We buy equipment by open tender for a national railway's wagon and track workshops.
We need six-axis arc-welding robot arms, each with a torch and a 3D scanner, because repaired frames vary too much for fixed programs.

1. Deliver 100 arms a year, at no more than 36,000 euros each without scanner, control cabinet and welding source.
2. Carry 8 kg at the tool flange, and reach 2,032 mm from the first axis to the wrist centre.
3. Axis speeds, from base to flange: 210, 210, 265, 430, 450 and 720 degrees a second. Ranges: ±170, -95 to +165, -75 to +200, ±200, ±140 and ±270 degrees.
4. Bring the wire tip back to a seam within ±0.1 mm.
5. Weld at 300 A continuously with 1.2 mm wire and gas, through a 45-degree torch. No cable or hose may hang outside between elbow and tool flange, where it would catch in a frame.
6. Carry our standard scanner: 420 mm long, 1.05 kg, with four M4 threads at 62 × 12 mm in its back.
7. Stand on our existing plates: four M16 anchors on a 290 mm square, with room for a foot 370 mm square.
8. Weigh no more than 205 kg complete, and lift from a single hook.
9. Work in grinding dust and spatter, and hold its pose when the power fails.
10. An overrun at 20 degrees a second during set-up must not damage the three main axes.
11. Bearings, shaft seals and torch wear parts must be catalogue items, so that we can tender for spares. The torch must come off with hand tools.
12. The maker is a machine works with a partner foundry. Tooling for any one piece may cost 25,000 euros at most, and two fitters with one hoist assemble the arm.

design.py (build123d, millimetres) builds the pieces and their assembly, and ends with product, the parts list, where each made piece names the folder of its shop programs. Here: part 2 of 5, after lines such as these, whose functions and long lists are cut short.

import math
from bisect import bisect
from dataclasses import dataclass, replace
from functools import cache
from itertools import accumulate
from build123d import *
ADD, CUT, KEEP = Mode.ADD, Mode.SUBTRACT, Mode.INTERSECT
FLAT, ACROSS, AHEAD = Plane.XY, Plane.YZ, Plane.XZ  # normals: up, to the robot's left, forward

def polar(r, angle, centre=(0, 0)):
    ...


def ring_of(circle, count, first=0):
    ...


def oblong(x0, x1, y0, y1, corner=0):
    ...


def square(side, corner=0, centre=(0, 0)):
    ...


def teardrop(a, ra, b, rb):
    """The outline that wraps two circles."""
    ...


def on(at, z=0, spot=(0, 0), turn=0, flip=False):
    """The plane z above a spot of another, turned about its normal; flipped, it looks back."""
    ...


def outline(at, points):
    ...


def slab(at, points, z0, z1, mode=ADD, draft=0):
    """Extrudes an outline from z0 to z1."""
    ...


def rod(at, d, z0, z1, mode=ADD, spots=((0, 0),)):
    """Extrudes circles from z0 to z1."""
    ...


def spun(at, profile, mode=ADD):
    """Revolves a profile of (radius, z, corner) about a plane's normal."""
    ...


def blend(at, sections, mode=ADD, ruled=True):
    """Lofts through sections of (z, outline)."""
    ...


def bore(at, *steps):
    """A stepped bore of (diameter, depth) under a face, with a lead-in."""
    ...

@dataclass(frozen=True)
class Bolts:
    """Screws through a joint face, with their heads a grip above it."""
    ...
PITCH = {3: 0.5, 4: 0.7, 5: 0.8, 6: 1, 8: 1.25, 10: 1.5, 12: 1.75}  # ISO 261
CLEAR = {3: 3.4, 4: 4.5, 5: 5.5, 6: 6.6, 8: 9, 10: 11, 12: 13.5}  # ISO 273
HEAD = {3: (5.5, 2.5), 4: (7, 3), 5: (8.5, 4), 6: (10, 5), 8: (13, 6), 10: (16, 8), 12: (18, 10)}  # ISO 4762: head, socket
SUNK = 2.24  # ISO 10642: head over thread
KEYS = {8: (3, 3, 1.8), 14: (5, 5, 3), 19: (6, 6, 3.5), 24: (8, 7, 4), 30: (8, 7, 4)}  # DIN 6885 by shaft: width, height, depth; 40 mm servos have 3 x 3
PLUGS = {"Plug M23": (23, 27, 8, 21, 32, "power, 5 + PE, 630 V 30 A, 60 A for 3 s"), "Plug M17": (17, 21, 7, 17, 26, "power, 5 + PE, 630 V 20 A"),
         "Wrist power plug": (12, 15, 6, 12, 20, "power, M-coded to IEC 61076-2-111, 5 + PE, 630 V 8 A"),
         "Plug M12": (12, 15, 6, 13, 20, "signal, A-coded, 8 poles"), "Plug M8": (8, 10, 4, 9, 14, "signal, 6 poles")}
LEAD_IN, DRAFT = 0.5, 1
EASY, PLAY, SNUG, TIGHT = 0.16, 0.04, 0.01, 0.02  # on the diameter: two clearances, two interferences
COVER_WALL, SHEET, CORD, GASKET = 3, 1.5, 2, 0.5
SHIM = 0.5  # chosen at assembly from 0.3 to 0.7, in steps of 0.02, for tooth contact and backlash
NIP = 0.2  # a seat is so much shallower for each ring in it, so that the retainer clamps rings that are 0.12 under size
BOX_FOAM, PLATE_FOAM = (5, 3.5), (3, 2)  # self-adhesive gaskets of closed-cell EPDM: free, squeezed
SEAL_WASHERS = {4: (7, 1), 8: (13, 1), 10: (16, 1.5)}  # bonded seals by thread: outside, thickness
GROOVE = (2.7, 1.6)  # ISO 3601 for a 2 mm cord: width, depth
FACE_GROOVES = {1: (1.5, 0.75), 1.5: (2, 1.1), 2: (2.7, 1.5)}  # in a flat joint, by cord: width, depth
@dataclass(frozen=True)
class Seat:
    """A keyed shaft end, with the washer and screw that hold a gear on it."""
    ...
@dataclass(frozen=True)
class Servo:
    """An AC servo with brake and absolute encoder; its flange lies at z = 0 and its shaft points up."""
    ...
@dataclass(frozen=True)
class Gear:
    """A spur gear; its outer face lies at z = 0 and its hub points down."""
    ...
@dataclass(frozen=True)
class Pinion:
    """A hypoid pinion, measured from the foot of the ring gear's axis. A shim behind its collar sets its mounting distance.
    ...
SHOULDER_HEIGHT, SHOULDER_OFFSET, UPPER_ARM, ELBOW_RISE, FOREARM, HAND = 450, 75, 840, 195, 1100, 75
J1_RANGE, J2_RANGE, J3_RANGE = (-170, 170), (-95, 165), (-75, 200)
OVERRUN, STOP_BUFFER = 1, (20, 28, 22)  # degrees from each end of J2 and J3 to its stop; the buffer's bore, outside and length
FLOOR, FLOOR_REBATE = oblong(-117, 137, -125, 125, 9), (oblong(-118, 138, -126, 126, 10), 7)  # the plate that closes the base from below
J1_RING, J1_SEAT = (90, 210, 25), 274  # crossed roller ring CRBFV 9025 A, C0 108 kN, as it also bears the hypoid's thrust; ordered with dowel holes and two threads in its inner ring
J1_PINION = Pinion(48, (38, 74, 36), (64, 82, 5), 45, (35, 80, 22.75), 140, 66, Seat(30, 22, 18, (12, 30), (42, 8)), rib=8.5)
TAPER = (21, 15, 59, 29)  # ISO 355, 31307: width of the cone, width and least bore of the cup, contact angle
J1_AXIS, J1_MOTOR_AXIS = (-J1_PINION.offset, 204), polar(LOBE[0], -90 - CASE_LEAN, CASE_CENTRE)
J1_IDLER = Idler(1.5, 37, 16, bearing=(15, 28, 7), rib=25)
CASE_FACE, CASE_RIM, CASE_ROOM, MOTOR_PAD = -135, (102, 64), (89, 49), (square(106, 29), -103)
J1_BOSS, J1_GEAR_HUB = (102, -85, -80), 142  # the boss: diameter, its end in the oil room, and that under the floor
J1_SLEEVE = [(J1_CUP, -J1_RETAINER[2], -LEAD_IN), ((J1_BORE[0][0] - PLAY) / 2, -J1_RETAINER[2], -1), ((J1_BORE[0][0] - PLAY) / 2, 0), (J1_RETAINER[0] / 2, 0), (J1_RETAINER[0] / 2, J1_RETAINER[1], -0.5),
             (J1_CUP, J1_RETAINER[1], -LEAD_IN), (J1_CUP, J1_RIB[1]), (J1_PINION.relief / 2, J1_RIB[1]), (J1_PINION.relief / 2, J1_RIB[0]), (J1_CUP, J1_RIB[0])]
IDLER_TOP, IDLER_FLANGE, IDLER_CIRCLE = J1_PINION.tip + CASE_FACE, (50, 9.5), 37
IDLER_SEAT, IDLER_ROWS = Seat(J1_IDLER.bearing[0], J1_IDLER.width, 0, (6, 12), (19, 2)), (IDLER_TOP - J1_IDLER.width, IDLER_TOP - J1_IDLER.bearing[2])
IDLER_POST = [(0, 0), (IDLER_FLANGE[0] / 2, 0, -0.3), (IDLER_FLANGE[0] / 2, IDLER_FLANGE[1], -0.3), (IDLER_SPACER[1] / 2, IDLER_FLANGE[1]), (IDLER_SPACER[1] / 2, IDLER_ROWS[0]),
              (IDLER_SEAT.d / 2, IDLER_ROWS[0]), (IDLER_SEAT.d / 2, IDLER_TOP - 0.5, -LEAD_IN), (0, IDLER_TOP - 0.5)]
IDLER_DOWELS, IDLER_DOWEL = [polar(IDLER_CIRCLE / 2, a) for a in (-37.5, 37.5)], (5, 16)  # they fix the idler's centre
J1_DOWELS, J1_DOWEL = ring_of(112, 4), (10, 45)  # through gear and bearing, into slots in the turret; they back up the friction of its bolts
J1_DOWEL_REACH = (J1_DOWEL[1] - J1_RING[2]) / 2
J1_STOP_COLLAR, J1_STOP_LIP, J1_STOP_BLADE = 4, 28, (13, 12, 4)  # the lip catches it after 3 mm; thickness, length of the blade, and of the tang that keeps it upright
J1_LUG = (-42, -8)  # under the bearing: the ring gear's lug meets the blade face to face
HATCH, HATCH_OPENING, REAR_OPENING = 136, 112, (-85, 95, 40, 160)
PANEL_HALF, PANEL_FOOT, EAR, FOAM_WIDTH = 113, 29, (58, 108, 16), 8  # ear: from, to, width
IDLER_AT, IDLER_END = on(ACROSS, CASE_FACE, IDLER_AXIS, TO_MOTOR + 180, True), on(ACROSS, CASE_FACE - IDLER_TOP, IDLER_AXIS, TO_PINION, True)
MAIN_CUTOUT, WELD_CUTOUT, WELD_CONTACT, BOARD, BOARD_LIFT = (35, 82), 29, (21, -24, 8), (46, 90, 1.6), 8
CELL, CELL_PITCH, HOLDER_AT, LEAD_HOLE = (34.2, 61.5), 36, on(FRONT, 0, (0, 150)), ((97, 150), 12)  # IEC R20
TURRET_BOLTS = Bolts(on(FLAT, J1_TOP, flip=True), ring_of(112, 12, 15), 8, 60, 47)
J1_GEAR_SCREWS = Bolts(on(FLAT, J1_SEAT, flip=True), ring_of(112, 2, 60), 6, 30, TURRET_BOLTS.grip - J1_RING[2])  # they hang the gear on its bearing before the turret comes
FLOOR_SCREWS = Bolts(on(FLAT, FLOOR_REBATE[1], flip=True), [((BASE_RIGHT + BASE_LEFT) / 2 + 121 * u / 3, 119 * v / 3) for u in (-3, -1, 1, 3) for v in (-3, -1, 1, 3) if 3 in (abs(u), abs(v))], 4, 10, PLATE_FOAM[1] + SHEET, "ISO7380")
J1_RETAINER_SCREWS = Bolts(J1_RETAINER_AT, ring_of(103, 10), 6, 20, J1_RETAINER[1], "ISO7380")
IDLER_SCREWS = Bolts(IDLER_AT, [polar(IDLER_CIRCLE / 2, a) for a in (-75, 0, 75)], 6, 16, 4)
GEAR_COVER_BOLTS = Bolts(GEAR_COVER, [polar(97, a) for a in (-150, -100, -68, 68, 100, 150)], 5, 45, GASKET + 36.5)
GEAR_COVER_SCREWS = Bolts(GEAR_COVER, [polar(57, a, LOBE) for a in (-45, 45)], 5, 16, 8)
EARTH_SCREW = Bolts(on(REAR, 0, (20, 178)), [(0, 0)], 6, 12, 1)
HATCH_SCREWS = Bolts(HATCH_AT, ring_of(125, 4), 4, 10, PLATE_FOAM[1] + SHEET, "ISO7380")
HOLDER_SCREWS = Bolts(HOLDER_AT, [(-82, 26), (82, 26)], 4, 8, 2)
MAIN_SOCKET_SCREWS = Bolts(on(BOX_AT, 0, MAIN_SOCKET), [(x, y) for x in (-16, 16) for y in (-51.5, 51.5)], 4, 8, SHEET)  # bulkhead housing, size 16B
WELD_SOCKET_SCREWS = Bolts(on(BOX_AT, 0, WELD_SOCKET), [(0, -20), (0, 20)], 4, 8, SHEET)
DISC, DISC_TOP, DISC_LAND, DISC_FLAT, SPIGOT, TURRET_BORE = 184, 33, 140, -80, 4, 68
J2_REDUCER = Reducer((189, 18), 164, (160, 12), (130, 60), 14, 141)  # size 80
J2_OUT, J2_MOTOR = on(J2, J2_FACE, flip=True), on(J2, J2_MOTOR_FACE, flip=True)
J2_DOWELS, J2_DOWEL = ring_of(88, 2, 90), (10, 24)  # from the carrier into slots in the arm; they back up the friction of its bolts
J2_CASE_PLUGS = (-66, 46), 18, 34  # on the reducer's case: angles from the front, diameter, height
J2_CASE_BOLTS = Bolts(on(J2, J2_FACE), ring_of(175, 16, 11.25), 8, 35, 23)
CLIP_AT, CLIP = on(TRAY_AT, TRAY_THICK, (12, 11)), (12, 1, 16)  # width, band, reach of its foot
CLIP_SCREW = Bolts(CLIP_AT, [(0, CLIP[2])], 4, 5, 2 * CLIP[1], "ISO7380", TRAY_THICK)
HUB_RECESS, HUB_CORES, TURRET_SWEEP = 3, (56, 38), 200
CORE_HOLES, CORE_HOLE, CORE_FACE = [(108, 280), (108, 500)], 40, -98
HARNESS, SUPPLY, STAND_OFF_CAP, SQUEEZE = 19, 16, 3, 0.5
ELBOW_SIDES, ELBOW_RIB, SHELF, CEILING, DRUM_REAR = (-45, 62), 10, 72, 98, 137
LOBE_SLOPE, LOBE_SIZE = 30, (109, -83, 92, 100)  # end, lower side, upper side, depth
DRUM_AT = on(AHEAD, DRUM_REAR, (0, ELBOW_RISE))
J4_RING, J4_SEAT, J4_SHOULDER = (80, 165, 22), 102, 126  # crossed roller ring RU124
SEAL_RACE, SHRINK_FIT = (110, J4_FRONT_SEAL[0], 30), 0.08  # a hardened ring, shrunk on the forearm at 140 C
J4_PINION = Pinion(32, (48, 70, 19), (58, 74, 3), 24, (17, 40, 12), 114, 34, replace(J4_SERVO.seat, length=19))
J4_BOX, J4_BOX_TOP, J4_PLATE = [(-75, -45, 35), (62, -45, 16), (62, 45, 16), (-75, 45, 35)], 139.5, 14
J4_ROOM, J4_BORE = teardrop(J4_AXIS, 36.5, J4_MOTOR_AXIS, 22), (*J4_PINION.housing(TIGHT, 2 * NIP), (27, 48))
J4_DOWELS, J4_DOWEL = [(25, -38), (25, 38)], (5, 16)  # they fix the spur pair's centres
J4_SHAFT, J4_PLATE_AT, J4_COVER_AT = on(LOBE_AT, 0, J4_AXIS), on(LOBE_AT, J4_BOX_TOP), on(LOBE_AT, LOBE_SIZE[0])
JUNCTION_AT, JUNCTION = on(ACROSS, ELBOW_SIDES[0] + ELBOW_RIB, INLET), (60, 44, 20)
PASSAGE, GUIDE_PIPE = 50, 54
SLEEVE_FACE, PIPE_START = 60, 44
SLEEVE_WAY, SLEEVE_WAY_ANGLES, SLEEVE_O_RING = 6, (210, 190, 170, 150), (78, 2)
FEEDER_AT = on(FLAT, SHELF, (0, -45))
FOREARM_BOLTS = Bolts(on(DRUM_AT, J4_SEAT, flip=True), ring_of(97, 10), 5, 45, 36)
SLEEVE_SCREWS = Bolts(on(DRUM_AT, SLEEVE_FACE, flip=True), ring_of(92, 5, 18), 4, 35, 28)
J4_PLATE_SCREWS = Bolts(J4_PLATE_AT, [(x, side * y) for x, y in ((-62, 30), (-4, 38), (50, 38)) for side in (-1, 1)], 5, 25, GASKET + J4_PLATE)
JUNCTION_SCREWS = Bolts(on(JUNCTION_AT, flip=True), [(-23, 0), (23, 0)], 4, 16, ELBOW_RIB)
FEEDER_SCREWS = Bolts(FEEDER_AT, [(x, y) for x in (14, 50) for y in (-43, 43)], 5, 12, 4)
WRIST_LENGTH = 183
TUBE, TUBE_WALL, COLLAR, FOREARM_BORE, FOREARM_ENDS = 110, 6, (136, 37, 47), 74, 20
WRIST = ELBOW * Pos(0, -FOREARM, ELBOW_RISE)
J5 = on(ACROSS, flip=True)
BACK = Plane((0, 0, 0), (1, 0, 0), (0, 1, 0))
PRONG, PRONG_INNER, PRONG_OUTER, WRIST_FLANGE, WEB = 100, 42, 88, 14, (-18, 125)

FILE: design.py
WRIST_RIM = [(TUBE / 2, -TUBE / 2, TUBE / 2 - 1), (TUBE / 2, TUBE / 2, TUBE / 2 - 1), (1.5 - PRONG_OUTER, TUBE / 2 - 2, 14), (-PRONG_OUTER, 0), (1.5 - PRONG_OUTER, 2 - TUBE / 2, 14)]
WRIST_COVER_LEAN, MOTOR_PLATE = 6, 7.5
WRIST_COVER_AT = Plane(J5.location * Pos(0, 0, 75.5) * Rot(0, -WRIST_COVER_LEAN, 0))
WRIST_COVER, WRIST_RECESS, PRONG_STEP = oblong(-PRONG / 2, 80, -PRONG / 2, PRONG / 2, PRONG / 2), oblong(-56, 94, -58, 58, PRONG / 2), 84
J5_RING, J5_SEAT, J5_LIP, J5_ROOM = (50, 66, 8), 48, 61, 84  # crossed roller ring RA5008
J6_RING, J6_SEAT = (60, 76, 8), 54.5  # crossed roller ring RA6008
J5_FLOOR, J6_FRONT = J5_SEAT + J5_RING[2] - NIP, J6_SEAT + J6_RING[2]
J5_SEAL, J6_SEAL, PIPE_SEAL = (55, 63, 5), (70, 78, 5), (53, 2.62)  # two lip seals and an X-ring close the oil room of case and head, at under 0.5 m/s
X_RING = (53.64, PIPE_SEAL[1])  # its size as sold; PIPE_SEAL is its size on the pipe
HUB_O_RING, NOSE_O_RING = (75, 1), (77, 1.5)
WRIST_SEAT = Seat(8, 18, 12, (3, 8), (12, 2))
WRIST_SERVO = Servo(40, 30, 46, 3, 5, (92, 32, 24), 25, WRIST_SEAT, ("Wrist power plug", "Plug M8"), 1.5)
WRIST_GEAR, J5_HYPOID, J6_HYPOID = Gear(1, 20, 10, (16, 14), WRIST_SEAT), 60, 40
# Thrust at rated torque: 0.75 kN in J5 and 0.7 in J6, C 5 kN, 12,000 h at 15 rpm of the axis; 1.9 and 1.4 kN at the peaks
J5_PINION = Pinion(24, (22, 36, 11.8), (31.5, 41, 2), 15, (10, 26, 8), 158, 21, WRIST_SEAT, (43, 12, 16, 10), 10)
J6_PINION = replace(J5_PINION, offset=17, head=(10, 25, 11), band=(19, 28, 2))
J5_HEIGHT, J6_HEIGHT = 67.5, 70  # of the pinions, along J5: the neck of J6's passes 1 over the teeth of the J5 ring gear
WRIST_SHAFTS = [(-J5_HEIGHT, -J5_PINION.offset), (-J6_HEIGHT, J6_PINION.offset)]
WRIST_MOTORS, WRIST_MIDDLE = [(x + 2 * WRIST_GEAR.radius, y) for x, y in WRIST_SHAFTS], (J6_PINION.offset - J5_PINION.offset) / 2
SHAFT_WAY, WRIST_THROAT, PIPE_SEAT = 16.5, (13, 28), 10  # the throat: diameter, end
PINION_WELL, GEAR_WELL, SCREW_WELL, WELL_FLOOR = 27.2, 25, (8, 3), 163
RETAINER_THREAD, RETAINER_HOLES = (27, 1, 6.5), (2, ring_of(21.5, 4))  # diameter, pitch, depth; holes for a pin spanner and the oil
PINION_RETAINER = [(J5_PINION.relief / 2, 0), (RETAINER_THREAD[0] / 2, 0, -0.7), (RETAINER_THREAD[0] / 2, WELL_FLOOR - J5_PINION.face, -0.7), (8.5, WELL_FLOOR - J5_PINION.face), (8.5, 1), (J5_PINION.relief / 2, 1)]  # screwed down on the outer rings
J5_SHAFT, J6_SHAFT = (on(BACK, 0, spot) for spot in WRIST_SHAFTS)
J5_MOTOR, J6_MOTOR = (on(BACK, WRIST_LENGTH + GASKET + MOTOR_PLATE, spot, 180, True) for spot in WRIST_MOTORS)
J5_ROTOR, J6_ROTOR = (on(at, turn=180 / WRIST_GEAR.teeth) for at in (J5_MOTOR, J6_MOTOR))
WRIST_FACE = on(BACK, WRIST_LENGTH)
WRIST_PLATE = [(x, WRIST_MIDDLE + y, r) for x, y, r in ((-28, -41, 3), (-28, 41, 3), (-86.5, 41, 10), (-86.5, -41, 10))]
PLATE_DOWELS, PLATE_DOWEL = [(-39.5, WRIST_MIDDLE), (-72.5, WRIST_MIDDLE)], (3, 12)  # they fix the spur pairs' centres
OIL_SLOT = 6  # between the two gear wells
HEAD_DISC, HEAD_SIDE, HEAD_FLANK, NOSE_SPAN = 92, (25.5, 38), PRONG_INNER - 1, (20, J6_FRONT - NIP)  # the flank that passes the prong is milled
NOSE = [(side * x, side * y, r) for side in (1, -1) for x, y, r in ((40.7, -41.5, 22), (41.5, 0, 0), (40.7, 41.5, 22))]
NOSE_FLAT = [(max(x, -HEAD_FLANK), y, r) for x, y, r in NOSE]
MITRE, MITRE_ROOM, CROSS_BEARING = (1.25, 56, 7), (73, 28), (15, 28, 7)  # module, teeth, face; diameter, floor
CROSS_ROWS = (39, 52.5)  # back to back, with their load centres 23 apart: 1.7 kN at J6's peak torque, C0 2.5 kN
CROSS_SEAT, SPLINE = Seat(11, 8, 0, (3, 8), (17, 2)), (6, 14, 3)  # ISO 14, 6 x 11 x 14
HUB_END, HUB_NOSE, HUB_PILOT, HUB_BORE = J5_SEAT + J5_RING[2] - 0.2, CROSS_ROWS[1] + CROSS_BEARING[2], 32, CROSS_BEARING[1] - SNUG
CROSS_GAP, CROSS_TIP = CROSS_ROWS[0] + CROSS_BEARING[2], HUB_NOSE + SHIM + CROSS_SEAT.length
CROSS_SHIM, CROSS_SPACER, J5_SHIM = (CROSS_BEARING[0], 19, SHIM), (CROSS_BEARING[0], 19, CROSS_ROWS[1] - CROSS_GAP), (J5_RING[0], 56, SHIM)  # the spacer is chosen for the preload
J5_HUB = [(HUB_BORE / 2, HEAD_SIDE[1], -0.3), (HEAD_DISC / 2 - PLAY, HEAD_SIDE[1], -0.3), (HEAD_DISC / 2 - PLAY, 41.5, -0.3), (J5_SEAL[0] / 2, 41.5), (J5_SEAL[0] / 2, J5_SEAT, -0.5), (J5_RING[0] / 2, J5_SEAT),
          (J5_RING[0] / 2, HUB_END, -0.5), (HUB_PILOT / 2, HUB_END), (HUB_PILOT / 2, HUB_NOSE, -0.3), (HUB_BORE / 2, HUB_NOSE, -0.3), (HUB_BORE / 2, CROSS_ROWS[1]), (12, CROSS_ROWS[1]), (12, CROSS_GAP), (HUB_BORE / 2, CROSS_GAP)]
FLANGE_D, NOSE_CAP, WRIST_RING_SEAT = J6_SEAL[0], (71, 9), (53, 60)  # behind its seal the cap has a lip of 4, which clamps the bearing
FLANGE_TAIL, TAIL_SPAN, FLANGE_THREAD, PIPE_ROOM = 57.6, (40.5, J6_SEAT - 6), (J6_RING[0], 1), (PIPE_SEAL[0] + 0.5, 43)
FLANGE_RELIEF = (58.6, J6_SEAT - 1.5, J6_SEAT + 0.5)  # diameter, from, to
FLANGE = [(PIPE_ROOM[0] / 2, TAIL_SPAN[0]), ((FLANGE_TAIL - TIGHT) / 2, TAIL_SPAN[0], -0.3), ((FLANGE_TAIL - TIGHT) / 2, TAIL_SPAN[1]), (J6_RING[0] / 2, TAIL_SPAN[1], -0.6), (J6_RING[0] / 2, J6_FRONT), (32.5, J6_FRONT), (32.5, J6_FRONT + 1),
          (FLANGE_D / 2, J6_FRONT + 1), (FLANGE_D / 2, HAND, -0.8), (WRIST_RING_SEAT[0] / 2, HAND, -0.3), (WRIST_RING_SEAT[0] / 2, WRIST_RING_SEAT[1]), (PASSAGE / 2, WRIST_RING_SEAT[1]), (PASSAGE / 2, PIPE_ROOM[1], -0.5), (PIPE_ROOM[0] / 2, PIPE_ROOM[1])]
FLANGE_NUT = [(FLANGE_THREAD[0] / 2, TAIL_SPAN[1] + 0.3), (34.5, TAIL_SPAN[1] + 0.3, -0.3), (34.5, J6_SEAT, -1.5), (FLANGE_THREAD[0] / 2, J6_SEAT)]  # it clamps the bearing's inner ring
HEAD_PIPE = oblong(PASSAGE / 2, PIPE_SEAL[0] / 2, NOSE_SPAN[0] + 1.5, PIPE_ROOM[1] - 0.5, -0.4)
HEAD_PIPE_SEAT = (PIPE_SEAL[0] - 3 * TIGHT, NOSE_SPAN[1] - HEAD_PIPE[0][1])
WRIST_RING = oblong(PASSAGE / 2, WRIST_RING_SEAT[0] / 2 + 0.04, 0, HAND - WRIST_RING_SEAT[1] - 0.2, -0.3)

WRIST_BOLTS = Bolts(on(AHEAD, -WRIST_LENGTH), [polar(44, a) for a in (-104, -62, -21, 21, 62, 104)], 6, 25, WRIST_FLANGE - 1)
WRIST_DOWELS, WRIST_DOWEL = [polar(44, a) for a in (-83, 83)], (5, 16)
WRIST_DOWEL_DEPTH = WRIST_DOWEL[1] / 2 + 1
WRIST_MOTOR_SCREWS = Bolts(WRIST_FACE, [(x + u, y + v) for x, y in WRIST_MOTORS for u, v in WRIST_SERVO.holes], 3, 20, GASKET + MOTOR_PLATE + WRIST_SERVO.flange)
WRIST_PLATE_SCREWS = Bolts(WRIST_FACE, [(-80, WRIST_MIDDLE + 36 * k) for k in (-1, 0, 1)], 4, 16, GASKET + MOTOR_PLATE)  # they clamp the gasket's outer side
J5_RETAINER = (62, 83, 2.5)
J5_RETAINER_SCREWS = Bolts(on(J5, J5_FLOOR), ring_of(73, 8, 22.5), 3, 8, NIP + J5_RETAINER[2], "ISO10642")
J5_GEAR_SCREWS = Bolts(on(J5, HUB_END), ring_of(42.4, 8), 4, 12, 4, "ISO10642")
HUB_SCREWS = Bolts(on(J5, HEAD_SIDE[1]), [polar(41.3, a) for a in range(-126, 127, 36)], 3, 8, 3.5, "ISO10642")
NOSE_SCREWS = Bolts(on(AHEAD, NOSE_SPAN[1]), ring_of(88, 4, 38) + ring_of(88, 4, 52), 3, 16, NIP + NOSE_CAP[1], "ISO10642")
WRIST_COVER_SCREWS = Bolts(WRIST_COVER_AT, [*(polar(46, a) for a in (-150, -90, 90, 150)), *(polar(46, a, (30, 0)) for a in (-50, 50))], 3, 8, GASKET + COVER_WALL, "ISO7380")
OIL_PLUGS = [Bolts(on(on(FLAT, flip=under), 50, (-56, 172 * (1 - 2 * under))), [(0, 0)], 5, 8, 0, "ISO7380", passage=25) for under in (False, True)]
GEAR_PIN_AT, HOOK_HOLE_AT = ([Plane((*polar(r, a), z), (0, 0, 1), (*polar(1, a), 0)) for a in range(0, 360, 90)] for r, z in ((FLANGE_TAIL / 2, TAIL_SPAN[1] - 3.2), (FLANGE_NUT[1][0], J6_SEAT - 3.4)))
GEAR_PIN, GEAR_PIN_DEPTH, HOOK_HOLE = (3, 8), 3.3, (2.5, 2)  # the pins carry J6's torque from gear to flange

# ---------------------------------------------------------------- torch and scanner

TOOL = WRIST * on(AHEAD, HAND).location
FLANGE_CIRCLE = 61
FLANGE_HOLES = Bolts(on(AHEAD, HAND), ring_of(FLANGE_CIRCLE, 12), 4, 16, 11.5)
TOOL_DOWELS, TOOL_DOWEL = [polar(FLANGE_CIRCLE / 2, a) for a in (-15, 105)], (3, 10)
POST_THICK, POST_RECESS, TORCH_AXIS = 26, (37, 18), (0, 6)
SCANNER_WAY = ((21, -2), 6)  # for the scanner's lead, 7 clear of the power pin's boot
POST = [(24, -37), (38, -37), (38, 74, 4), (-22, 74, 4), (-22, 4, 6), (-8, -8, 8), (24, -8, 6)]
TOOL_PLATE, TOOL_CHEEK = (53, -45, -37, -2, 64), (8, 17, 28)  # half width, underside, top, from, to; thickness, height, flat
PLATE_AT = Plane((0, TOOL_PLATE[2], 0), (1, 0, 0), (0, -1, 0))
CHEEK_SHAPE = [(0, TOOL_PLATE[3]), (TOOL_CHEEK[1], TOOL_PLATE[3]), (TOOL_CHEEK[1], TOOL_PLATE[3] + TOOL_CHEEK[2]), (2, TOOL_PLATE[4]), (0, TOOL_PLATE[4])]
CHEEK_AT = [on(FLAT, 0, (side * (TOOL_PLATE[0] - TOOL_CHEEK[0] / 2), TOOL_PLATE[2])) for side in (-1, 1)]
PLATE_SIDE_HOLES = [Bolts(Plane((side * TOOL_PLATE[0], sum(TOOL_PLATE[1:3]) / 2, 44), (0, 0, 1), (side, 0, 0)), [(0, 0)], 4, 6, 0) for side in (-1, 1)]  # for a spatter shield
POST_SIDE_HOLES = Bolts(Plane((POST[0][0], 0, 21), (0, 0, 1), (-1, 0, 0)), [(0, -20)], 3, 6, 0)
BEAM_AT, BEAM = on(FLAT, POST_THICK, (0, 62)), (36, 24, 121, 76, 8)  # width, height, length, foot, foot's thickness
SCANNER_AT, SCANNER = on(BEAM_AT, BEAM[2], (0, 9)), (420, 56, 66)
SCANNER_PAD, SCANNER_PAD_DEPTH = oblong(-BEAM[3] / 2, BEAM[3] / 2, -BEAM[1] / 2, BEAM[1] / 2), 6  # a flat seat for the beam's foot on the scanner's round back
TORCH_AT, TORCH_ANGLE, TORCH_CORNER = on(FLAT, POST_THICK, TORCH_AXIS), 45, 156
NECK_BORE, NECK_RADIUS, NECK_END, NECK_THREAD = 7, 32, 48, (10, 12)
TIP_AT = Plane(TORCH_AT.location * Pos(0, 0, TORCH_CORNER) * Rot(TORCH_ANGLE, 0, 0) * Pos(0, 0, NECK_END))
NECK_TIP = Plane(TORCH_AT.location.inverse() * TIP_AT.location)
HANDLE, HANDLE_START, HANDLE_SCREWS, TORCH_HEAD, HEAD_SPAN = 35, 29, (72, 112), 42, (30, 32)
MOUNT_THREAD, UNION_THREAD, NOZZLE_THREAD, NIPPLE_THREAD = (22, 1.5), (30, 1.5), (26, 1.5), (14, 1)
MOUNT_SPAN, NECK_PLUG, NECK_KEY, NIPPLE = (-21, 20), 18, (4, 11), (12, 28)  # key: width, reach; nipple: thread, body
MOUNT = [(NECK_BORE / 2, MOUNT_SPAN[0]), (MOUNT_THREAD[0] / 2, MOUNT_SPAN[0], -1), (MOUNT_THREAD[0] / 2, 0), (HANDLE / 2, 0, -0.5), (HANDLE / 2, 8, -0.5), (UNION_THREAD[0] / 2, 8),
         (UNION_THREAD[0] / 2, MOUNT_SPAN[1], -1), (NECK_PLUG / 2, MOUNT_SPAN[1], -LEAD_IN), (NECK_PLUG / 2, 2), (NECK_BORE / 2, 2)]
UNION_NUT = [(UNION_THREAD[0] / 2, 10), (HANDLE / 2, 10, -0.5), (HANDLE / 2, HANDLE_START - 1, -0.5), (12.1, HANDLE_START - 1), (12.1, 24), (UNION_THREAD[0] / 2, 24)]
TORCH_KEY, TORCH_NUT, SPANNER_HOLES = (0, 14.3), (35, 8), (3, ring_of(28.5, 2))
MOUNT_TAIL = POST_RECESS[1] - TORCH_NUT[1] - POST_THICK - MOUNT_SPAN[0]  # the mount's insulation, from the power pin to the nut
# Stretched over the power pin, it covers the nut's face and laps the cable's jacket
NIPPLE_BOOT = [(11, MOUNT_TAIL), (18, MOUNT_TAIL), (18, MOUNT_TAIL - 2), (13, MOUNT_TAIL - 2), (13, -8), (11, -10), (11, -NIPPLE[1] - 1), (9.5, -NIPPLE[1] - 10), (SUPPLY / 2, -NIPPLE[1] - 10),
               (SUPPLY / 2, -NIPPLE[1]), (8.8, -NIPPLE[1]), (8.8, -7), (11, -7)]
INSULATOR = (NECK_THREAD[0] + 0.1, 24, 3)
NOZZLE = [(13, -13), (16.5, -13), (16.5, 20), (8.5, 39), (7, 39), (12.2, 23), (12.2, 1), (13, 1)]
TIP_SEAT, TIP_THREAD, GAS_HOLES = 20, (6, 9), (2, 8)
DIFFUSER = [(2, -9, -1), (NECK_THREAD[0] / 2, -9, -0.7), (NECK_THREAD[0] / 2, INSULATOR[2]), (9.5, INSULATOR[2]), (9.5, 5), (6, 5), (6, TIP_SEAT, -0.5), (3, TIP_SEAT), (3, 10), (2, 10)]
CONTACT_TIP = [(1.8, -9), (3, -9, -0.5), (3, 0), (4, 0), (4, 9), (2.5, 19), (0.7, 19), (0.7, -7.1)]  # M6 x 28 for 1.2 mm wire, with a 60 degree entry
DIFFUSER_FLATS, TIP_FLATS = (10, 13, TIP_SEAT), (7, 2, 9)  # across, from, to

POST_SCREWS = Bolts(FLAT, FLANGE_HOLES.spots[:5], 4, 16, FLANGE_HOLES.grip)
PLATE_SCREWS = Bolts(PLATE_AT, [(31, 8), (31, 19)], 4, 12, 4)
CHEEK_SCREWS = Bolts(PLATE_AT, [(at.origin.X, z) for at in CHEEK_AT for z in (6, 26)], 3, 10, 4.5)
BEAM_SCREWS = Bolts(on(BEAM_AT, flip=True), [(-10, 0), (10, 0)], 6, 30, 19)
SCANNER_SCREWS = Bolts(on(BEAM_AT, BEAM[2], flip=True), [(x, y) for x in (-31, 31) for y in (-6, 6)], 4, 14, BEAM[4])


# ---------------------------------------------------------------- bought parts

def turned(profile):
    with BuildPart() as piece:
        spun(FLAT, profile)
    return piece.part


def make_ring(inside, outside, width):
    return turned(oblong(inside / 2, outside / 2, 0, width))


def hexagon(across):
    return ring_of(across / math.cos(math.radians(30)), 6)


@cache
def make_screw(kind, d, length):
    if kind == "ISO4026":
        return make_set_screw(d, length)
    r, (head, socket) = d / 2, HEAD[d]
    crown = {"ISO4762": [(r, 0), (head / 2, 0), (head / 2, d, -0.1 * d), (0, d)],
             "ISO7380": [(r, 0), (0.95 * d, 0), (0.95 * d, 0.1 * d), (0.75 * d, 0.38 * d), (0.42 * d, 0.55 * d), (0, 0.55 * d)],
             "ISO10642": [(r, r - SUNK * r), (SUNK * r, 0), (0, 0)]}[kind]
    with BuildPart() as screw:
        spun(FLAT, [(0, -length), (crown[0][0], -length, -min(0.12 * d, 0.6)), *crown])
        slab(FLAT, hexagon(socket if kind == "ISO4762" else 0.62 * d), crown[-1][1] - 0.45 * d, crown[-1][1], CUT)
    return screw.part


def make_set_screw(d, length):
    with BuildPart() as screw:
        spun(FLAT, [(0, -length), (d / 2, -length, -PITCH[d]), (d / 2, 0), (0, 0)])
        slab(FLAT, hexagon(d / 2), -0.4 * d, 0, CUT)
    return screw.part


def make_nut(d, across, height):
    with BuildPart() as nut:
        slab(FLAT, hexagon(across), 0, height)
        rod(FLAT, d, 0, height, CUT)
    return nut.part


def make_dowel(d, length):
    return turned([(0, 0), (d / 2, 0, -0.3), (d / 2, length, -0.3), (0, length)])


def make_o_ring(bore_d):
    with BuildPart() as ring:
        Torus(bore_d / 2 - GROOVE[1] + CORD / 2, CORD / 2)
    return ring.part


def o_ring_groove(bore_d, z):
    spun(FLAT, oblong(bore_d / 2 - GROOVE[1], bore_d / 2 + 1, z - GROOVE[0] / 2, z + GROOVE[0] / 2), CUT)


def make_face_ring(inside, cord):
    with BuildPart() as ring:
        Torus((inside + cord) / 2, cord / 2)
    return ring.part


def face_groove(at, inside, cord):
    r, (width, depth) = (inside + cord) / 2, FACE_GROOVES[cord]
    spun(at, oblong(r - width / 2, r + width / 2, -depth, 0), CUT)


def make_x_ring():
    inside, cord = PIPE_SEAL
    r, R, half, waist = inside / 2, inside / 2 + cord, cord / 2, cord / 6
    return turned([(r, -half), (r + waist, -half), (r + half, waist - half), (R - waist, -half), (R, -half), (R, waist - half), (R - waist, 0), (R, half - waist),
                   (R, half), (R - waist, half), (r + half, half - waist), (r + waist, half), (r, half), (r, half - waist), (r + waist, 0), (r, waist - half)])


def make_shim(inside, outside, thick):
    return make_ring(inside + 0.1, outside, thick)


def make_cable_clip():
    (width, band, foot), r = CLIP, HARNESS / 2
    with BuildPart() as clip:
        rod(ACROSS, HARNESS + 2 * band, -width / 2, width / 2, spots=[(0, r + band)])
        slab(FLAT, oblong(-width / 2, width / 2, 0, foot + 5), 0, 2 * band)
        rod(ACROSS, HARNESS, -width / 2, width / 2, CUT, [(0, r + band)])
        replace(CLIP_SCREW, at=FLAT).cleared()
    return clip.part


def make_seal_washer(d):
    return make_ring(d + 0.1, *SEAL_WASHERS[d])


def make_grommet(hole, inside, length):
    r = hole / 2 + 0.25
    return turned([(inside / 2, 2), (r + 2, 2, -0.5), (r + 2, 0), (r, 0), (r, -length, -0.5), (inside / 2, -length)])


def make_earth_lug():
    with BuildPart() as lug:
        slab(FLAT, teardrop((0, 0), 6, (0, -12), 3), 0, EARTH_SCREW.grip)
        rod(AHEAD, 5, 11, 22, spots=[(0, 2.6)])
        rod(FLAT, CLEAR[EARTH_SCREW.d], 0, EARTH_SCREW.grip, CUT)
    return lug.part


def make_cable_nipple():
    screwed, body = NIPPLE
    with BuildPart() as nipple:
        spun(FLAT, [(2.5, screwed), (NIPPLE_THREAD[0] / 2, screwed, -0.7), (NIPPLE_THREAD[0] / 2, -1), (9, -1), (9, -body, -1), (2.5, -body)])
        slab(FLAT, hexagon(19), -7, 0)
        rod(FLAT, 5, -7, 0, CUT)
    return nipple.part


def make_nipple_boot():
    return turned(NIPPLE_BOOT)


def make_lip_seal(inside, outside, width):
    r, R, t = inside / 2, outside / 2, min(1, (outside - inside) / 14)
    return turned([(r + t, 0), (R, 0), (R, width), (R - 2 * t, width), (R - 2 * t, 2 * t), (r + 3 * t, 2 * t), (r + 3 * t, width - t), (r, width - t), (r, width - 3 * t)])


def make_seal_race():
    inside, outside, width = SEAL_RACE
    return turned(oblong(inside / 2, outside / 2, 0, width, -1))


def make_bearing_ring(size, outer):
    inside, outside, width = size
    middle = inside + 0.32 * (outside - inside)
    return make_ring(middle + 0.1, outside, width) if outer else make_ring(inside, middle, width)


def make_taper_ring(outer):
    """Cup or cone of a tapered roller bearing that stands on its cone's back; the rollers are drawn with the cone."""
    (inside, outside, width), (cone, cup, small, angle) = J1_PINION.bearing, TAPER
    track = lambda z, by=0: (small / 2 + (width - z) * math.tan(math.radians(angle)) - by, z)
    if outer:
        return turned([track(width - cup), (outside / 2, width - cup), (outside / 2, width, -1.5), track(width)])
    return turned([(inside / 2, 0, -2), (small / 2, 0), (small / 2, 3.5), track(width - cup, 0.05), track(cone, 0.05), (inside / 2, cone)])


def make_roller_ring(size, outer, bolts=None):
    """One ring of a crossed roller bearing; the rollers are drawn with the inner one."""
    inside, outside, width = size
    r, roller = (inside + outside) / 4 + 0.03 * (1 if outer else -1), width / 4
    edge = (outside if outer else inside) / 2
    with BuildPart() as ring:
        spun(FLAT, [(edge, 0, -0.5), (r, 0), (r, roller), (r + roller, 2 * roller), (r, 3 * roller), (r, width), (edge, width, -0.5)])
        if bolts:
            bolts.cleared(width * outer)
    return ring.part


def make_j1_inner_ring():
    seat = on(FLAT, J1_SEAT)
    with BuildPart() as ring:
        add(make_roller_ring(J1_RING, False, TURRET_BOLTS.seen_from(seat)))
        rod(FLAT, J1_DOWEL[0], 0, J1_RING[2], CUT, J1_DOWELS)
        J1_GEAR_SCREWS.seen_from(seat).tapped()
    return ring.part


def key_seat(at, seat, mode=CUT):
    """The key, or its slot, of a shaft that ends at the plane."""
    width, height, depth = KEYS[seat.d]
    side = Plane(on(at, -seat.length / 2).origin, at.z_dir, at.x_dir)
    slab(side, oblong(-seat.key / 2, seat.key / 2, -width / 2, width / 2, width / 2), seat.d / 2 - depth, seat.d / 2 - depth + height, mode)


def shaft_end(at, seat):
    """It stops short of the gear's face, so that the washer clamps the gear."""
    spun(at, [(0, -seat.length), (seat.d / 2, -seat.length), (seat.d / 2, -0.3, -LEAD_IN), (0, -0.3)])
    key_seat(at, seat)
    if seat.screw:
        replace(seat.bolt, at=at).tapped()


def hub_keyway(seat, z0, z1):
    width, reach = seat.keyway
    slab(FLAT, oblong(0, reach, -width / 2, width / 2), z0, z1, CUT)


def splined(z0, z1, mode, play=0):
    count, outside, width = SPLINE
    with BuildSketch(FLAT.offset(z0)) as sketch:
        with PolarLocations(CROSS_SEAT.d / 2, count):
            Rectangle(outside - CROSS_SEAT.d + 2, width + play)
        Circle((outside + play) / 2, mode=KEEP)
        Circle((CROSS_SEAT.d + play) / 2)
    extrude(sketch.sketch, z1 - z0, mode=mode)


def make_key(seat):
    with BuildPart() as key:
        key_seat(FLAT, seat, ADD)
    return key.part


def make_end_washer(seat):
    return make_ring(CLEAR[seat.screw[0]], *seat.washer)


def servo_body(servo, size=1):
    return square(size * servo.frame, -0.31 * servo.frame * size ** 2)


def servo_socket(servo, k):
    d, _, screwed, *_ = PLUGS[servo.plugs[k]]
    rod(servo.socket(k), d, -4, screwed)


def make_stator(servo):
    with BuildPart() as stator:
        slab(FLAT, square(servo.frame, -0.09 * servo.frame), -servo.flange, 0)
        slab(FLAT, servo_body(servo), -servo.lengths[0], -servo.flange)
        spun(FLAT, [(0, 0), ((servo.pilot - PLAY) / 2, 0), ((servo.pilot - PLAY) / 2, 6, -LEAD_IN), (0, 6)])
        o_ring_groove(servo.pilot, 3)
        rod(FLAT, 0.55 * servo.frame + 1, servo.flange - servo.lengths[0], -servo.flange, CUT)
        rod(FLAT, servo.seat.d + 5.1, -servo.lengths[0], 6, CUT)
        rod(FLAT, CLEAR[servo.screw], -servo.flange, 0, CUT, servo.holes)
    return stator.part


def make_rotor(servo):
    stator, brake, encoder = servo.lengths
    with BuildPart() as rotor:
        rod(FLAT, servo.seat.d + 5, -stator - brake - encoder / 3, servo.reach - servo.seat.length)
        rod(FLAT, 0.55 * servo.frame, servo.flange + 0.1 - stator, -servo.flange - 0.1)  # magnets
        rod(FLAT, 0.7 * servo.frame, -stator - 6, -stator - 2)  # brake disc
        rod(FLAT, 0.5 * servo.frame, -stator - brake - encoder / 3, -stator - brake - encoder / 3 + 1.5)  # code disc
        shaft_end(on(FLAT, servo.reach), servo.seat)
    return rotor.part


def make_brake(servo):
    top, bottom = -servo.lengths[0], -sum(servo.lengths[:2])
    with BuildPart() as brake:
        slab(FLAT, servo_body(servo), bottom, top)
        servo_socket(servo, 0)
        bore(on(FLAT, top), (0.7 * servo.frame + 2, 6.3), (servo.seat.d + 6, top - bottom))
    return brake.part

def make_encoder(servo):
    top, bottom = -sum(servo.lengths[:2]), -sum(servo.lengths)
    with BuildPart() as encoder:
        slab(FLAT, servo_body(servo, 0.84), bottom, top)
        servo_socket(servo, 1)
        rod(FLAT, 0.6 * servo.frame, (top + bottom) / 2, top, CUT)
    return encoder.part


@cache
def make_plug(name):
    d, nut, screwed, height, barrel, _ = PLUGS[name]
    with BuildPart() as plug:
        spun(FLAT, [(d / 2, 1), (nut / 2, 1), (nut / 2, height + d / 2, -1), (0, height + d / 2), (0, screwed), (d / 2, screwed)])
        rod(ACROSS, d - 2, 0, barrel, spots=[(0, height)])
    return plug.part


def reducer_rows(unit):
    """Heights of the two main bearings, their width, and the radius of the pin ring."""
    width = (unit.output[1] + unit.back) / 5
    return (1 - unit.pilot[1], unit.output[1] - HUB_RECESS - 2 - width), width, unit.pilot[0] / 2 - 5


def make_reducer_case(unit, bolts, tapped):
    top, pins = unit.output[1] - HUB_RECESS - 1, reducer_rows(unit)[2]
    pilot, flange = (unit.pilot[0] - PLAY) / 2, unit.flange[0] / 2
    with BuildPart() as case:
        spun(FLAT, [(pins, -unit.pilot[1]), (pilot, -unit.pilot[1], -1), (pilot, 0), (flange, 0), (flange, unit.flange[1], -0.5), (unit.body / 2, unit.flange[1]), (unit.body / 2, top, -1), (pins, top)])
        o_ring_groove(unit.pilot[0], -unit.pilot[1] / 2)
        bolts.tapped() if tapped else bolts.cleared()
    return case.part


def make_j2_reducer_case():
    angles, d, height = J2_CASE_PLUGS
    with BuildPart() as case:
        add(make_reducer_case(J2_REDUCER, J2_CASE_BOLTS.seen_from(J2_OUT), True))
        for angle in angles:
            spun(Plane((*polar(-J2_REDUCER.body / 2, -angle), height), (0, 0, 1), (*polar(-1, -angle), 0)), [(0, -2), (d / 2, -2), (d / 2, 3, -1), (0, 3)])
    return case.part


def make_reducer_carrier(unit, bolts, servo, dowels=()):
    rows, width, _ = reducer_rows(unit)
    with BuildPart() as carrier:
        rod(FLAT, unit.output[0] - PLAY, -unit.back, rows[0] + width)
        rod(FLAT, CLEAR[bolts.d] + 5, rows[0], rows[1], spots=bolts.spots)
        spun(FLAT, [(0, rows[1]), ((unit.output[0] - PLAY) / 2, rows[1]), ((unit.output[0] - PLAY) / 2, unit.output[1], -LEAD_IN), (0, unit.output[1])])
        rod(FLAT, servo.seat.d + 14.1, -unit.back, unit.output[1] - 6, CUT)
        bolts.under_seals().cleared(bolts.d + 3)
        if dowels:
            rod(on(FLAT, unit.output[1]), J2_DOWEL[0] - TIGHT, -J2_DOWEL[1] / 2, 0, CUT, dowels)
    return carrier.part


def make_reducer_bearing(unit):
    _, width, pins = reducer_rows(unit)
    return make_ring(unit.output[0] + PLAY, 2 * pins, width)


def disc_rows(unit):
    """Heights of the two cycloid discs, and their thickness."""
    rows, width, _ = reducer_rows(unit)
    step = (rows[1] - rows[0] - width) / 2
    return (rows[0] + width + 0.1, rows[0] + width + step + 0.5), step - 0.6


def make_reducer_disc(unit, bolts, servo):
    thick = disc_rows(unit)[1]
    with BuildPart() as disc:  # lobes and throw left off
        spun(FLAT, oblong(servo.seat.d / 2 + 9.05, reducer_rows(unit)[2] - 0.2, 0, thick))
        rod(FLAT, CLEAR[bolts.d] + 7, 0, thick, CUT, bolts.spots)
    return disc.part


def make_reducer_crank(unit, servo, motor_face):
    (low, high), thick = disc_rows(unit)
    start, end = motor_face + servo.reach - servo.seat.length, motor_face + servo.reach + 1
    with BuildPart() as crank:
        rod(FLAT, servo.seat.d + 14, start, unit.output[1] - 6.1)
        rod(FLAT, servo.seat.d + 18, low, high + thick)
        bore(on(FLAT, start, flip=True), (servo.seat.d + 0.02, end - start))
        hub_keyway(servo.seat, start, end)
    return crank.part


def make_hypoid_pinion(pinion):
    (start, end, d), r, collar, shoulder = pinion.head, pinion.bearing[0] / 2, pinion.collar / 2, pinion.rows[0] - SHIM
    neck = [(d / 2, shoulder - 6), (collar, shoulder - 3.5)]
    if pinion.needle:
        place, journal, _, width = pinion.needle
        neck = [(pinion.neck / 2, end), (pinion.neck / 2, place - 2), (journal / 2, place - 1), (journal / 2, place + width + 1), (collar, place + width + 3)]
    with BuildPart() as shaft:
        spun(FLAT, [(0, start), (pinion.radius(start), start), (d / 2, end), *neck, (collar, shoulder), (r, shoulder), (r, pinion.face - 0.5, -LEAD_IN), (pinion.seat.d / 2, pinion.face - 0.5), (pinion.seat.d / 2, pinion.face), (0, pinion.face)])
        shaft_end(on(FLAT, pinion.tip), pinion.seat)
    return shaft.part


def make_j1_ring_gear():
    pilot, hub, web = (J1_RING[0] - PLAY) / 2, J1_GEAR_HUB / 2, -J1_GEAR_SCREWS.grip
    toe, heel = J1_PINION.roots(J1_AXIS[1] - J1_SEAT, 1)
    flank = lambda r, side: polar(r, side * (180 - J1_RANGE[1] - OVERRUN - math.degrees(math.asin(J1_STOP_BLADE[0] / 2 / r))) - 90)
    with BuildPart() as gear:
        spun(FLAT, [(39, SPIGOT), (pilot, SPIGOT, -LEAD_IN), (pilot, -SHIM), (hub, -SHIM), (hub, -34), (heel[0], J1_LUG[0]), heel, toe, (toe[0], web), (39, web)])
        slab(FLAT, [flank(hub - 1, -1), flank(heel[0] - 0.5, -1), flank(heel[0] - 0.5, 1), flank(hub - 1, 1)], *J1_LUG)
        rod(FLAT, J1_DOWEL[0] - TIGHT, -J1_DOWEL_REACH, 0, CUT, J1_DOWELS)
        for screws in (TURRET_BOLTS, J1_GEAR_SCREWS):
            screws.seen_from(on(FLAT, J1_SEAT)).cleared()
    return gear.part


def make_j4_ring_gear():
    back, pilot = J4_SEAT - J4_RING[2], (J4_RING[0] - PLAY) / 2
    toe, heel = J4_PINION.roots(LOBE_SIZE[3] / 2, 1)
    with BuildPart() as gear:
        spun(FLAT, [(37, SLEEVE_FACE, -LEAD_IN), (toe[0], SLEEVE_FACE), toe, heel, (heel[0], back - 8), (59, back - 4), (59, back - SHIM), (pilot, back - SHIM), (pilot, back + SPIGOT, -LEAD_IN), (37, back + SPIGOT)])
        face_groove(on(FLAT, SLEEVE_FACE, flip=True), *SLEEVE_O_RING)
        FOREARM_BOLTS.seen_from(DRUM_AT).cleared(8)
        SLEEVE_SCREWS.seen_from(DRUM_AT).tapped()
    return gear.part


def make_j5_ring_gear():
    back, web, pilot = J5_SEAT + J5_RING[2] + SHIM, HUB_END + J5_GEAR_SCREWS.grip, (HUB_PILOT + SNUG) / 2
    toe, heel = J5_PINION.roots(J5_HEIGHT, -1)
    with BuildPart() as gear:
        spun(FLAT, [(pilot, back, -0.3), (30.5, back), (30.5, back + 2.5), (heel[0], back + 2.5), heel, toe, (28.7, heel[1]), (28.7, web, -1.7), (pilot, web)])
        J5_GEAR_SCREWS.seen_from(J5).cleared()
    return gear.part


def make_j6_ring_gear():
    back, r = HUB_NOSE + SHIM, CROSS_SEAT.d / 2
    toe, heel = J6_PINION.roots(J6_HEIGHT, -1)
    with BuildPart() as gear:
        spun(FLAT, [(r, back), (9.5, back), (10, back + 0.5), (heel[0], back + 0.5, -1.2), heel, toe, (13, heel[1]), (11, CROSS_TIP), (r, CROSS_TIP)])
        splined(back, CROSS_TIP, CUT, 0.02)
    return gear.part


def mitre_point(along, up):
    """(radius, z) at a distance along the 45 degree pitch cone, so many modules of that place above it."""
    module, teeth, _ = MITRE
    up *= along * math.sqrt(2) / teeth
    return (along + up) / math.sqrt(2), (along - up) / math.sqrt(2)


def mitre_teeth(inside, outside, phase=0):
    """A mitre gear with its apex at the origin; its body runs from the heel by outside and inside to the toe."""
    module, teeth, face = MITRE
    heel = module * teeth / math.sqrt(2)
    flank = [(1.05, -1.4), (0.74, 0), (0.33, 1)]  # half thickness and height, in modules
    spun(FLAT, [mitre_point(heel - face, -1.25), mitre_point(heel + 0.2, -1.25), *outside, *inside])
    ends = []
    for along in (heel - face + 0.2, heel):
        cone = Plane((along / math.sqrt(2), 0, along / math.sqrt(2)), (0, -1, 0), (1, 0, 1))
        size = module * along / heel
        ends.append(outline(cone, [(x * size, y * size) for x, y in flank] + [(-x * size, y * size) for x, y in flank[::-1]]))
    tooth = loft(ends, ruled=True, mode=Mode.PRIVATE)
    add([tooth.rotate(Axis.Z, 360 * (k + phase) / teeth) for k in range(teeth)])


def make_cross_gear():
    r, collar, shoulder = CROSS_BEARING[0] / 2, CROSS_SHIM[1] / 2, CROSS_ROWS[0] - SHIM
    with BuildPart() as gear:
        mitre_teeth([(0, HUB_NOSE), (0, 31)], [(32, 37.3), (collar, 37.3), (collar, shoulder), (r, shoulder), (r, HUB_NOSE)])
        splined(HUB_NOSE, CROSS_TIP - 0.5, ADD)
        replace(CROSS_SEAT.bolt, at=on(FLAT, CROSS_TIP)).tapped()
    return gear.part


def make_flange_gear():
    floor, end = TAIL_SPAN[0] - 3.5, TAIL_SPAN[1]
    with BuildPart() as gear:
        mitre_teeth([(FLANGE_TAIL / 2, end, -0.3), (FLANGE_TAIL / 2, floor), (PIPE_ROOM[0] / 2, floor), (PIPE_ROOM[0] / 2, 31)], [(34, 38), (34, end)], 0.5)
        for at in GEAR_PIN_AT:
            rod(at, GEAR_PIN[0], -1, 6, CUT)
    return gear.part


def make_cell():
    return turned([(0, 0), (CELL[0] / 2, 0, -0.5), (CELL[0] / 2, CELL[1] - 1.5, -0.5), (4.7, CELL[1] - 1.5), (4.7, CELL[1]), (0, CELL[1])])


def make_cell_holder():
    with BuildPart() as holder:
        slab(FLAT, oblong(-88, 88, -34, 34, 4), 0, 2)
        slab(FLAT, oblong(-75, 75, -34, 34), 2, 24)
        rod(AHEAD, CELL[0] + 0.3, -CELL[1] / 2, CELL[1] / 2, CUT, [((k - 1.5) * CELL_PITCH, 2.15 + CELL[0] / 2) for k in range(4)])
        HOLDER_SCREWS.seen_from(HOLDER_AT).cleared()
    return holder.part


def make_main_socket():
    with BuildPart() as socket:
        slab(FLAT, oblong(-22, 22, -58, 58, 4), -9, 0)
        slab(FLAT, oblong(-21, 21, -46, 46, 5), -28, -9)
        slab(FLAT, oblong(-17, 17, -40, 40, 3), 0, 8)
        slab(FLAT, oblong(-17, 17, -42, 42, 3), -28, -16, CUT)
        rod(FLAT, 2.5, -25, -16, spots=[(x, y) for x in (-9, 0, 9) for y in range(-35, 36, 10)])
        replace(MAIN_SOCKET_SCREWS, at=FLAT).tapped()
    return socket.part


def make_weld_socket():
    """The insulating body: its collar lines the panel's cut-out and shrouds the contact at both ends, and the screws end blind in its flange."""
    d, start, end = WELD_CONTACT
    with BuildPart() as socket:
        slab(FLAT, oblong(-18, 18, -26, 26, 12), -11, 0)
        spun(FLAT, [(0, end + 10), (WELD_CUTOUT / 2 - 0.3, end + 10, -1), (WELD_CUTOUT / 2 - 0.3, -11), (16, -11), (16, start - 6, -1), (0, start - 6)])
        rod(FLAT, d, start, end, CUT)
        rod(FLAT, d - 3, start - 6, end + 10, CUT)
        replace(WELD_SOCKET_SCREWS, at=FLAT).tapped()
    return socket.part


def make_weld_contact():
    d, start, end = WELD_CONTACT
    return turned([(6.5, start, -0.5), (d / 2, start), (d / 2, end), (2, end), (2, start + 20), (6.5, start + 20)])


def make_junction():
    length, width, height = JUNCTION
    with BuildPart() as box:
        slab(FLAT, oblong(-length / 2, length / 2, -width / 2, width / 2, 5), 0, height)
        spun(FLAT, [(0, 0), (12.5, 0), (12.5, -18, -2), (0, -18)])
        JUNCTION_SCREWS.seen_from(JUNCTION_AT).tapped()
    return box.part


def make_feeder():
    wire = ELBOW_RISE - SHELF
    with BuildPart() as feeder:
        slab(FLAT, oblong(6, 58, -50, 50, 5), 0, FEEDER_SCREWS.grip)
        slab(AHEAD, [(8, 4), (58, 4), (58, wire + 28, 10), (-14, wire + 28, 10), (-14, wire - 28, 6), (8, wire - 45)], -36, 36)
        rod(ACROSS, 56, 58, 120, spots=[(0, wire - 22)])  # its motor
        rod(AHEAD, 22, 36, 44, spots=[(0, wire)])  # the torch cable's socket
        spun(on(AHEAD, -36, (0, wire), flip=True), [(0, 0), (7, 0), (7, 6), (10, 6, -1), (10, 22, -1), (5.5, 22, -0.5), (5.5, 8), (0, 3)])  # quick coupling for the wire's conduit
        rod(AHEAD, 2, -58, 44, CUT, [(0, wire)])
        FEEDER_SCREWS.seen_from(FEEDER_AT).cleared()
    return feeder.part


def make_core_plug():
    r = CORE_HOLE / 2 + 0.2
    return turned([(0, 2), (r + 3, 2, -1), (r + 3, 0), (r, 0), (r, -8, -1), (r - 2, -8), (r - 2, 0), (0, 0)])


def make_scanner():
    length, height, depth = SCANNER
    shape = lambda inset: oblong(inset - height / 2, height / 2 - inset, inset, depth - inset, 20 - inset)
    with BuildPart() as scanner:
        blend(ACROSS, [(-length / 2, shape(4)), (4 - length / 2, shape(0)), (length / 2 - 4, shape(0)), (length / 2, shape(4))])
        for x in (-201, -195, -189):  # cooling ribs
            slab(ACROSS, oblong(-height, height, -1, depth + 1), x, x + 2, CUT)
            slab(ACROSS, shape(2), x, x + 2)
        for z in range(14, depth - 10, 8):
            slab(ACROSS, oblong(-height, height, z - 1.5, z + 1.5), -length / 2, 4 - length / 2, CUT)
        blend(ACROSS, [(152, shape(0.5)), (155, shape(-1)), (length / 2 - 5, shape(-1)), (length / 2 - 1, shape(3.5))])  # the camera's cap
        with BuildSketch(on(AHEAD, 0, (0, depth / 2 - 3))) as lid:  # the processor's lids
            Ellipse(60, depth / 2 - 7)
        extrude(lid.sketch, height / 2 + 5, both=True)
        fillet(scanner.edges().filter_by(GeomType.ELLIPSE).filter_by(lambda edge: abs(edge.center().Y) > height / 2 + 4), 2)
        rod(AHEAD, 5, -height / 2 - 1, 0, spots=[(x, depth / 2) for x in (-128, -116, -104)])  # status lamps
        rod(AHEAD, 5, -height / 2 - 2, 0, spots=[(x, depth / 2) for x in (176, 188, 200)])  # and those of the camera
        for x in (-168, 174):  # projector and camera windows
            slab(FLAT, oblong(x - 15, x + 15, -5, 17, 4), depth - 4, depth + 1, CUT)
        rod(FLAT, 14, -12, 0, spots=[(56, -6)])
        screws = SCANNER_SCREWS.seen_from(SCANNER_AT)
        slab(screws.at, SCANNER_PAD, -SCANNER_PAD_DEPTH, 0)
        screws.tapped()
    return scanner.part


# ---------------------------------------------------------------- gears, shims, retainers and gaskets

def tooth_outline(gear):
    """Involute teeth of 20 degrees, the first on the x axis."""
    pitch = gear.module * gear.teeth / 2
    base, root, tip = pitch * math.cos(math.radians(20)), pitch - 1.25 * gear.module, pitch + gear.module + 0.1
    involute = lambda r: math.tan(angle := math.acos(min(base / r, 1))) - angle
    half = lambda r: math.degrees((math.pi * gear.module / 2 - gear.backlash) / (2 * pitch) + involute(pitch) - involute(r))
    radii, step = (max(base, root), pitch, tip), 360 / gear.teeth
    with BuildSketch() as sketch:
        with BuildLine(mode=Mode.PRIVATE) as tooth:
            for side in (-1, 1):
                ThreePointArc(*(polar(r, side * half(r)) for r in radii))
                if root < base:
                    Line(polar(root, side * half(root)), polar(base, side * half(base)))
            Line(polar(tip, -half(tip)), polar(tip, half(tip)))
            Line(polar(root, half(root)), polar(root, step - half(root)))
        make_face([edge.rotate(Axis.Z, k * step) for k in range(gear.teeth) for edge in tooth.edges()])
    return sketch.sketch


@cache
def make_gear(gear):
    with BuildPart() as wheel:
        spun(FLAT, gear.blank)
        extrude(tooth_outline(gear), gear.seat.length + 1, both=True, mode=KEEP)
        hub_keyway(gear.seat, -gear.seat.length, 0)
    return wheel.part


def make_j1_idler():
    with BuildPart() as wheel:
        spun(FLAT, J1_IDLER.blank)
        extrude(tooth_outline(J1_IDLER), J1_IDLER.width + 1, both=True, mode=KEEP)
    return wheel.part


def make_idler_post():
    with BuildPart() as post:
        spun(FLAT, IDLER_POST)
        rod(FLAT, IDLER_DOWEL[0], 0, IDLER_FLANGE[1], CUT, IDLER_DOWELS)
        IDLER_SCREWS.seen_from(IDLER_AT).cleared(IDLER_FLANGE[1])
        replace(IDLER_SEAT.bolt, at=on(FLAT, IDLER_POST[-1][1])).tapped()
    return post.part


def make_j1_retainer():
    with BuildPart() as sleeve:
        spun(FLAT, J1_SLEEVE)
        replace(J1_RETAINER_SCREWS, at=FLAT).cleared()
    return sleeve.part


def make_j1_gear_shim():
    with BuildPart() as shim:
        add(make_ring(J1_RING[0] + 0.4, J1_GEAR_HUB, SHIM))
        rod(FLAT, J1_DOWEL[0] + 0.5, 0, SHIM, CUT, J1_DOWELS)
        for screws in (TURRET_BOLTS, J1_GEAR_SCREWS):
            replace(screws, at=FLAT).cleared()
    return shim.part


def make_j4_gear_shim():
    return make_retainer((J4_RING[0] + 0.4, 118, SHIM), FOREARM_BOLTS)


def make_retainer(size, screws):
    with BuildPart() as ring:
        rod(FLAT, size[1], 0, size[2])
        rod(FLAT, size[0], 0, size[2], CUT)
        replace(screws, at=FLAT, grip=size[2]).cleared()
    return ring.part


def circles(d, spots):
    return [square(d, d / 2, spot) for spot in spots]


def gasket(shape, screws, *openings, thick=GASKET):
    with BuildPart() as sheet:
        slab(FLAT, shape, 0, thick)
        for opening in openings:
            slab(FLAT, opening, 0, thick, CUT)
        if screws:
            screws.cleared()
    return sheet.part


def make_hatch_gasket():
    return gasket(square(HATCH, 12), replace(HATCH_SCREWS, at=FLAT), square(HATCH_OPENING, 10), thick=PLATE_FOAM[0])


def make_floor_gasket():
    return gasket(FLOOR, replace(FLOOR_SCREWS, at=FLAT), inset(FLOOR, 12), thick=PLATE_FOAM[0])


def make_box_gasket(size):
    """A frame on the wall. The box's rim sinks into it, and it is notched to press on the roots of the ears."""
    half, low, high = PANEL_HALF + SHEET, PANEL_FOOT + box_rim(*size)[0] - SHEET, PANEL_FOOT + box_rim(*size)[1] + SHEET
    side = [(half, low, 2), (half, EAR[0]), (PANEL_HALF - 1, EAR[0]), (PANEL_HALF - 1, EAR[1]), (half, EAR[1]), (half, high, 2)]
    return gasket(side + [(-x, *rest) for x, *rest in side[::-1]], None, inset(oblong(-half, half, low, high, 10), FOAM_WIDTH), thick=BOX_FOAM[0])


def make_gear_cover_gasket():
    return gasket(gear_case(CASE_RIM), replace(GEAR_COVER_SCREWS, at=FLAT, spots=GEAR_COVER_BOLTS.spots + GEAR_COVER_SCREWS.spots), gear_case(CASE_ROOM))


def make_j4_gasket():
    return gasket(J4_BOX, J4_PLATE_SCREWS.seen_from(J4_PLATE_AT), J4_ROOM, *circles(CLEAR[J4_DOWEL[0]], J4_DOWELS))


def make_wrist_motor_gasket():
    return gasket(WRIST_PLATE, WRIST_MOTOR_SCREWS.seen_from(WRIST_FACE), *(teardrop(a, PINION_WELL / 2, b, GEAR_WELL / 2) for a, b in zip(WRIST_SHAFTS, WRIST_MOTORS)),
                  *circles(CLEAR[WRIST_PLATE_SCREWS.d], WRIST_PLATE_SCREWS.spots), *circles(CLEAR[PLATE_DOWEL[0]], PLATE_DOWELS))
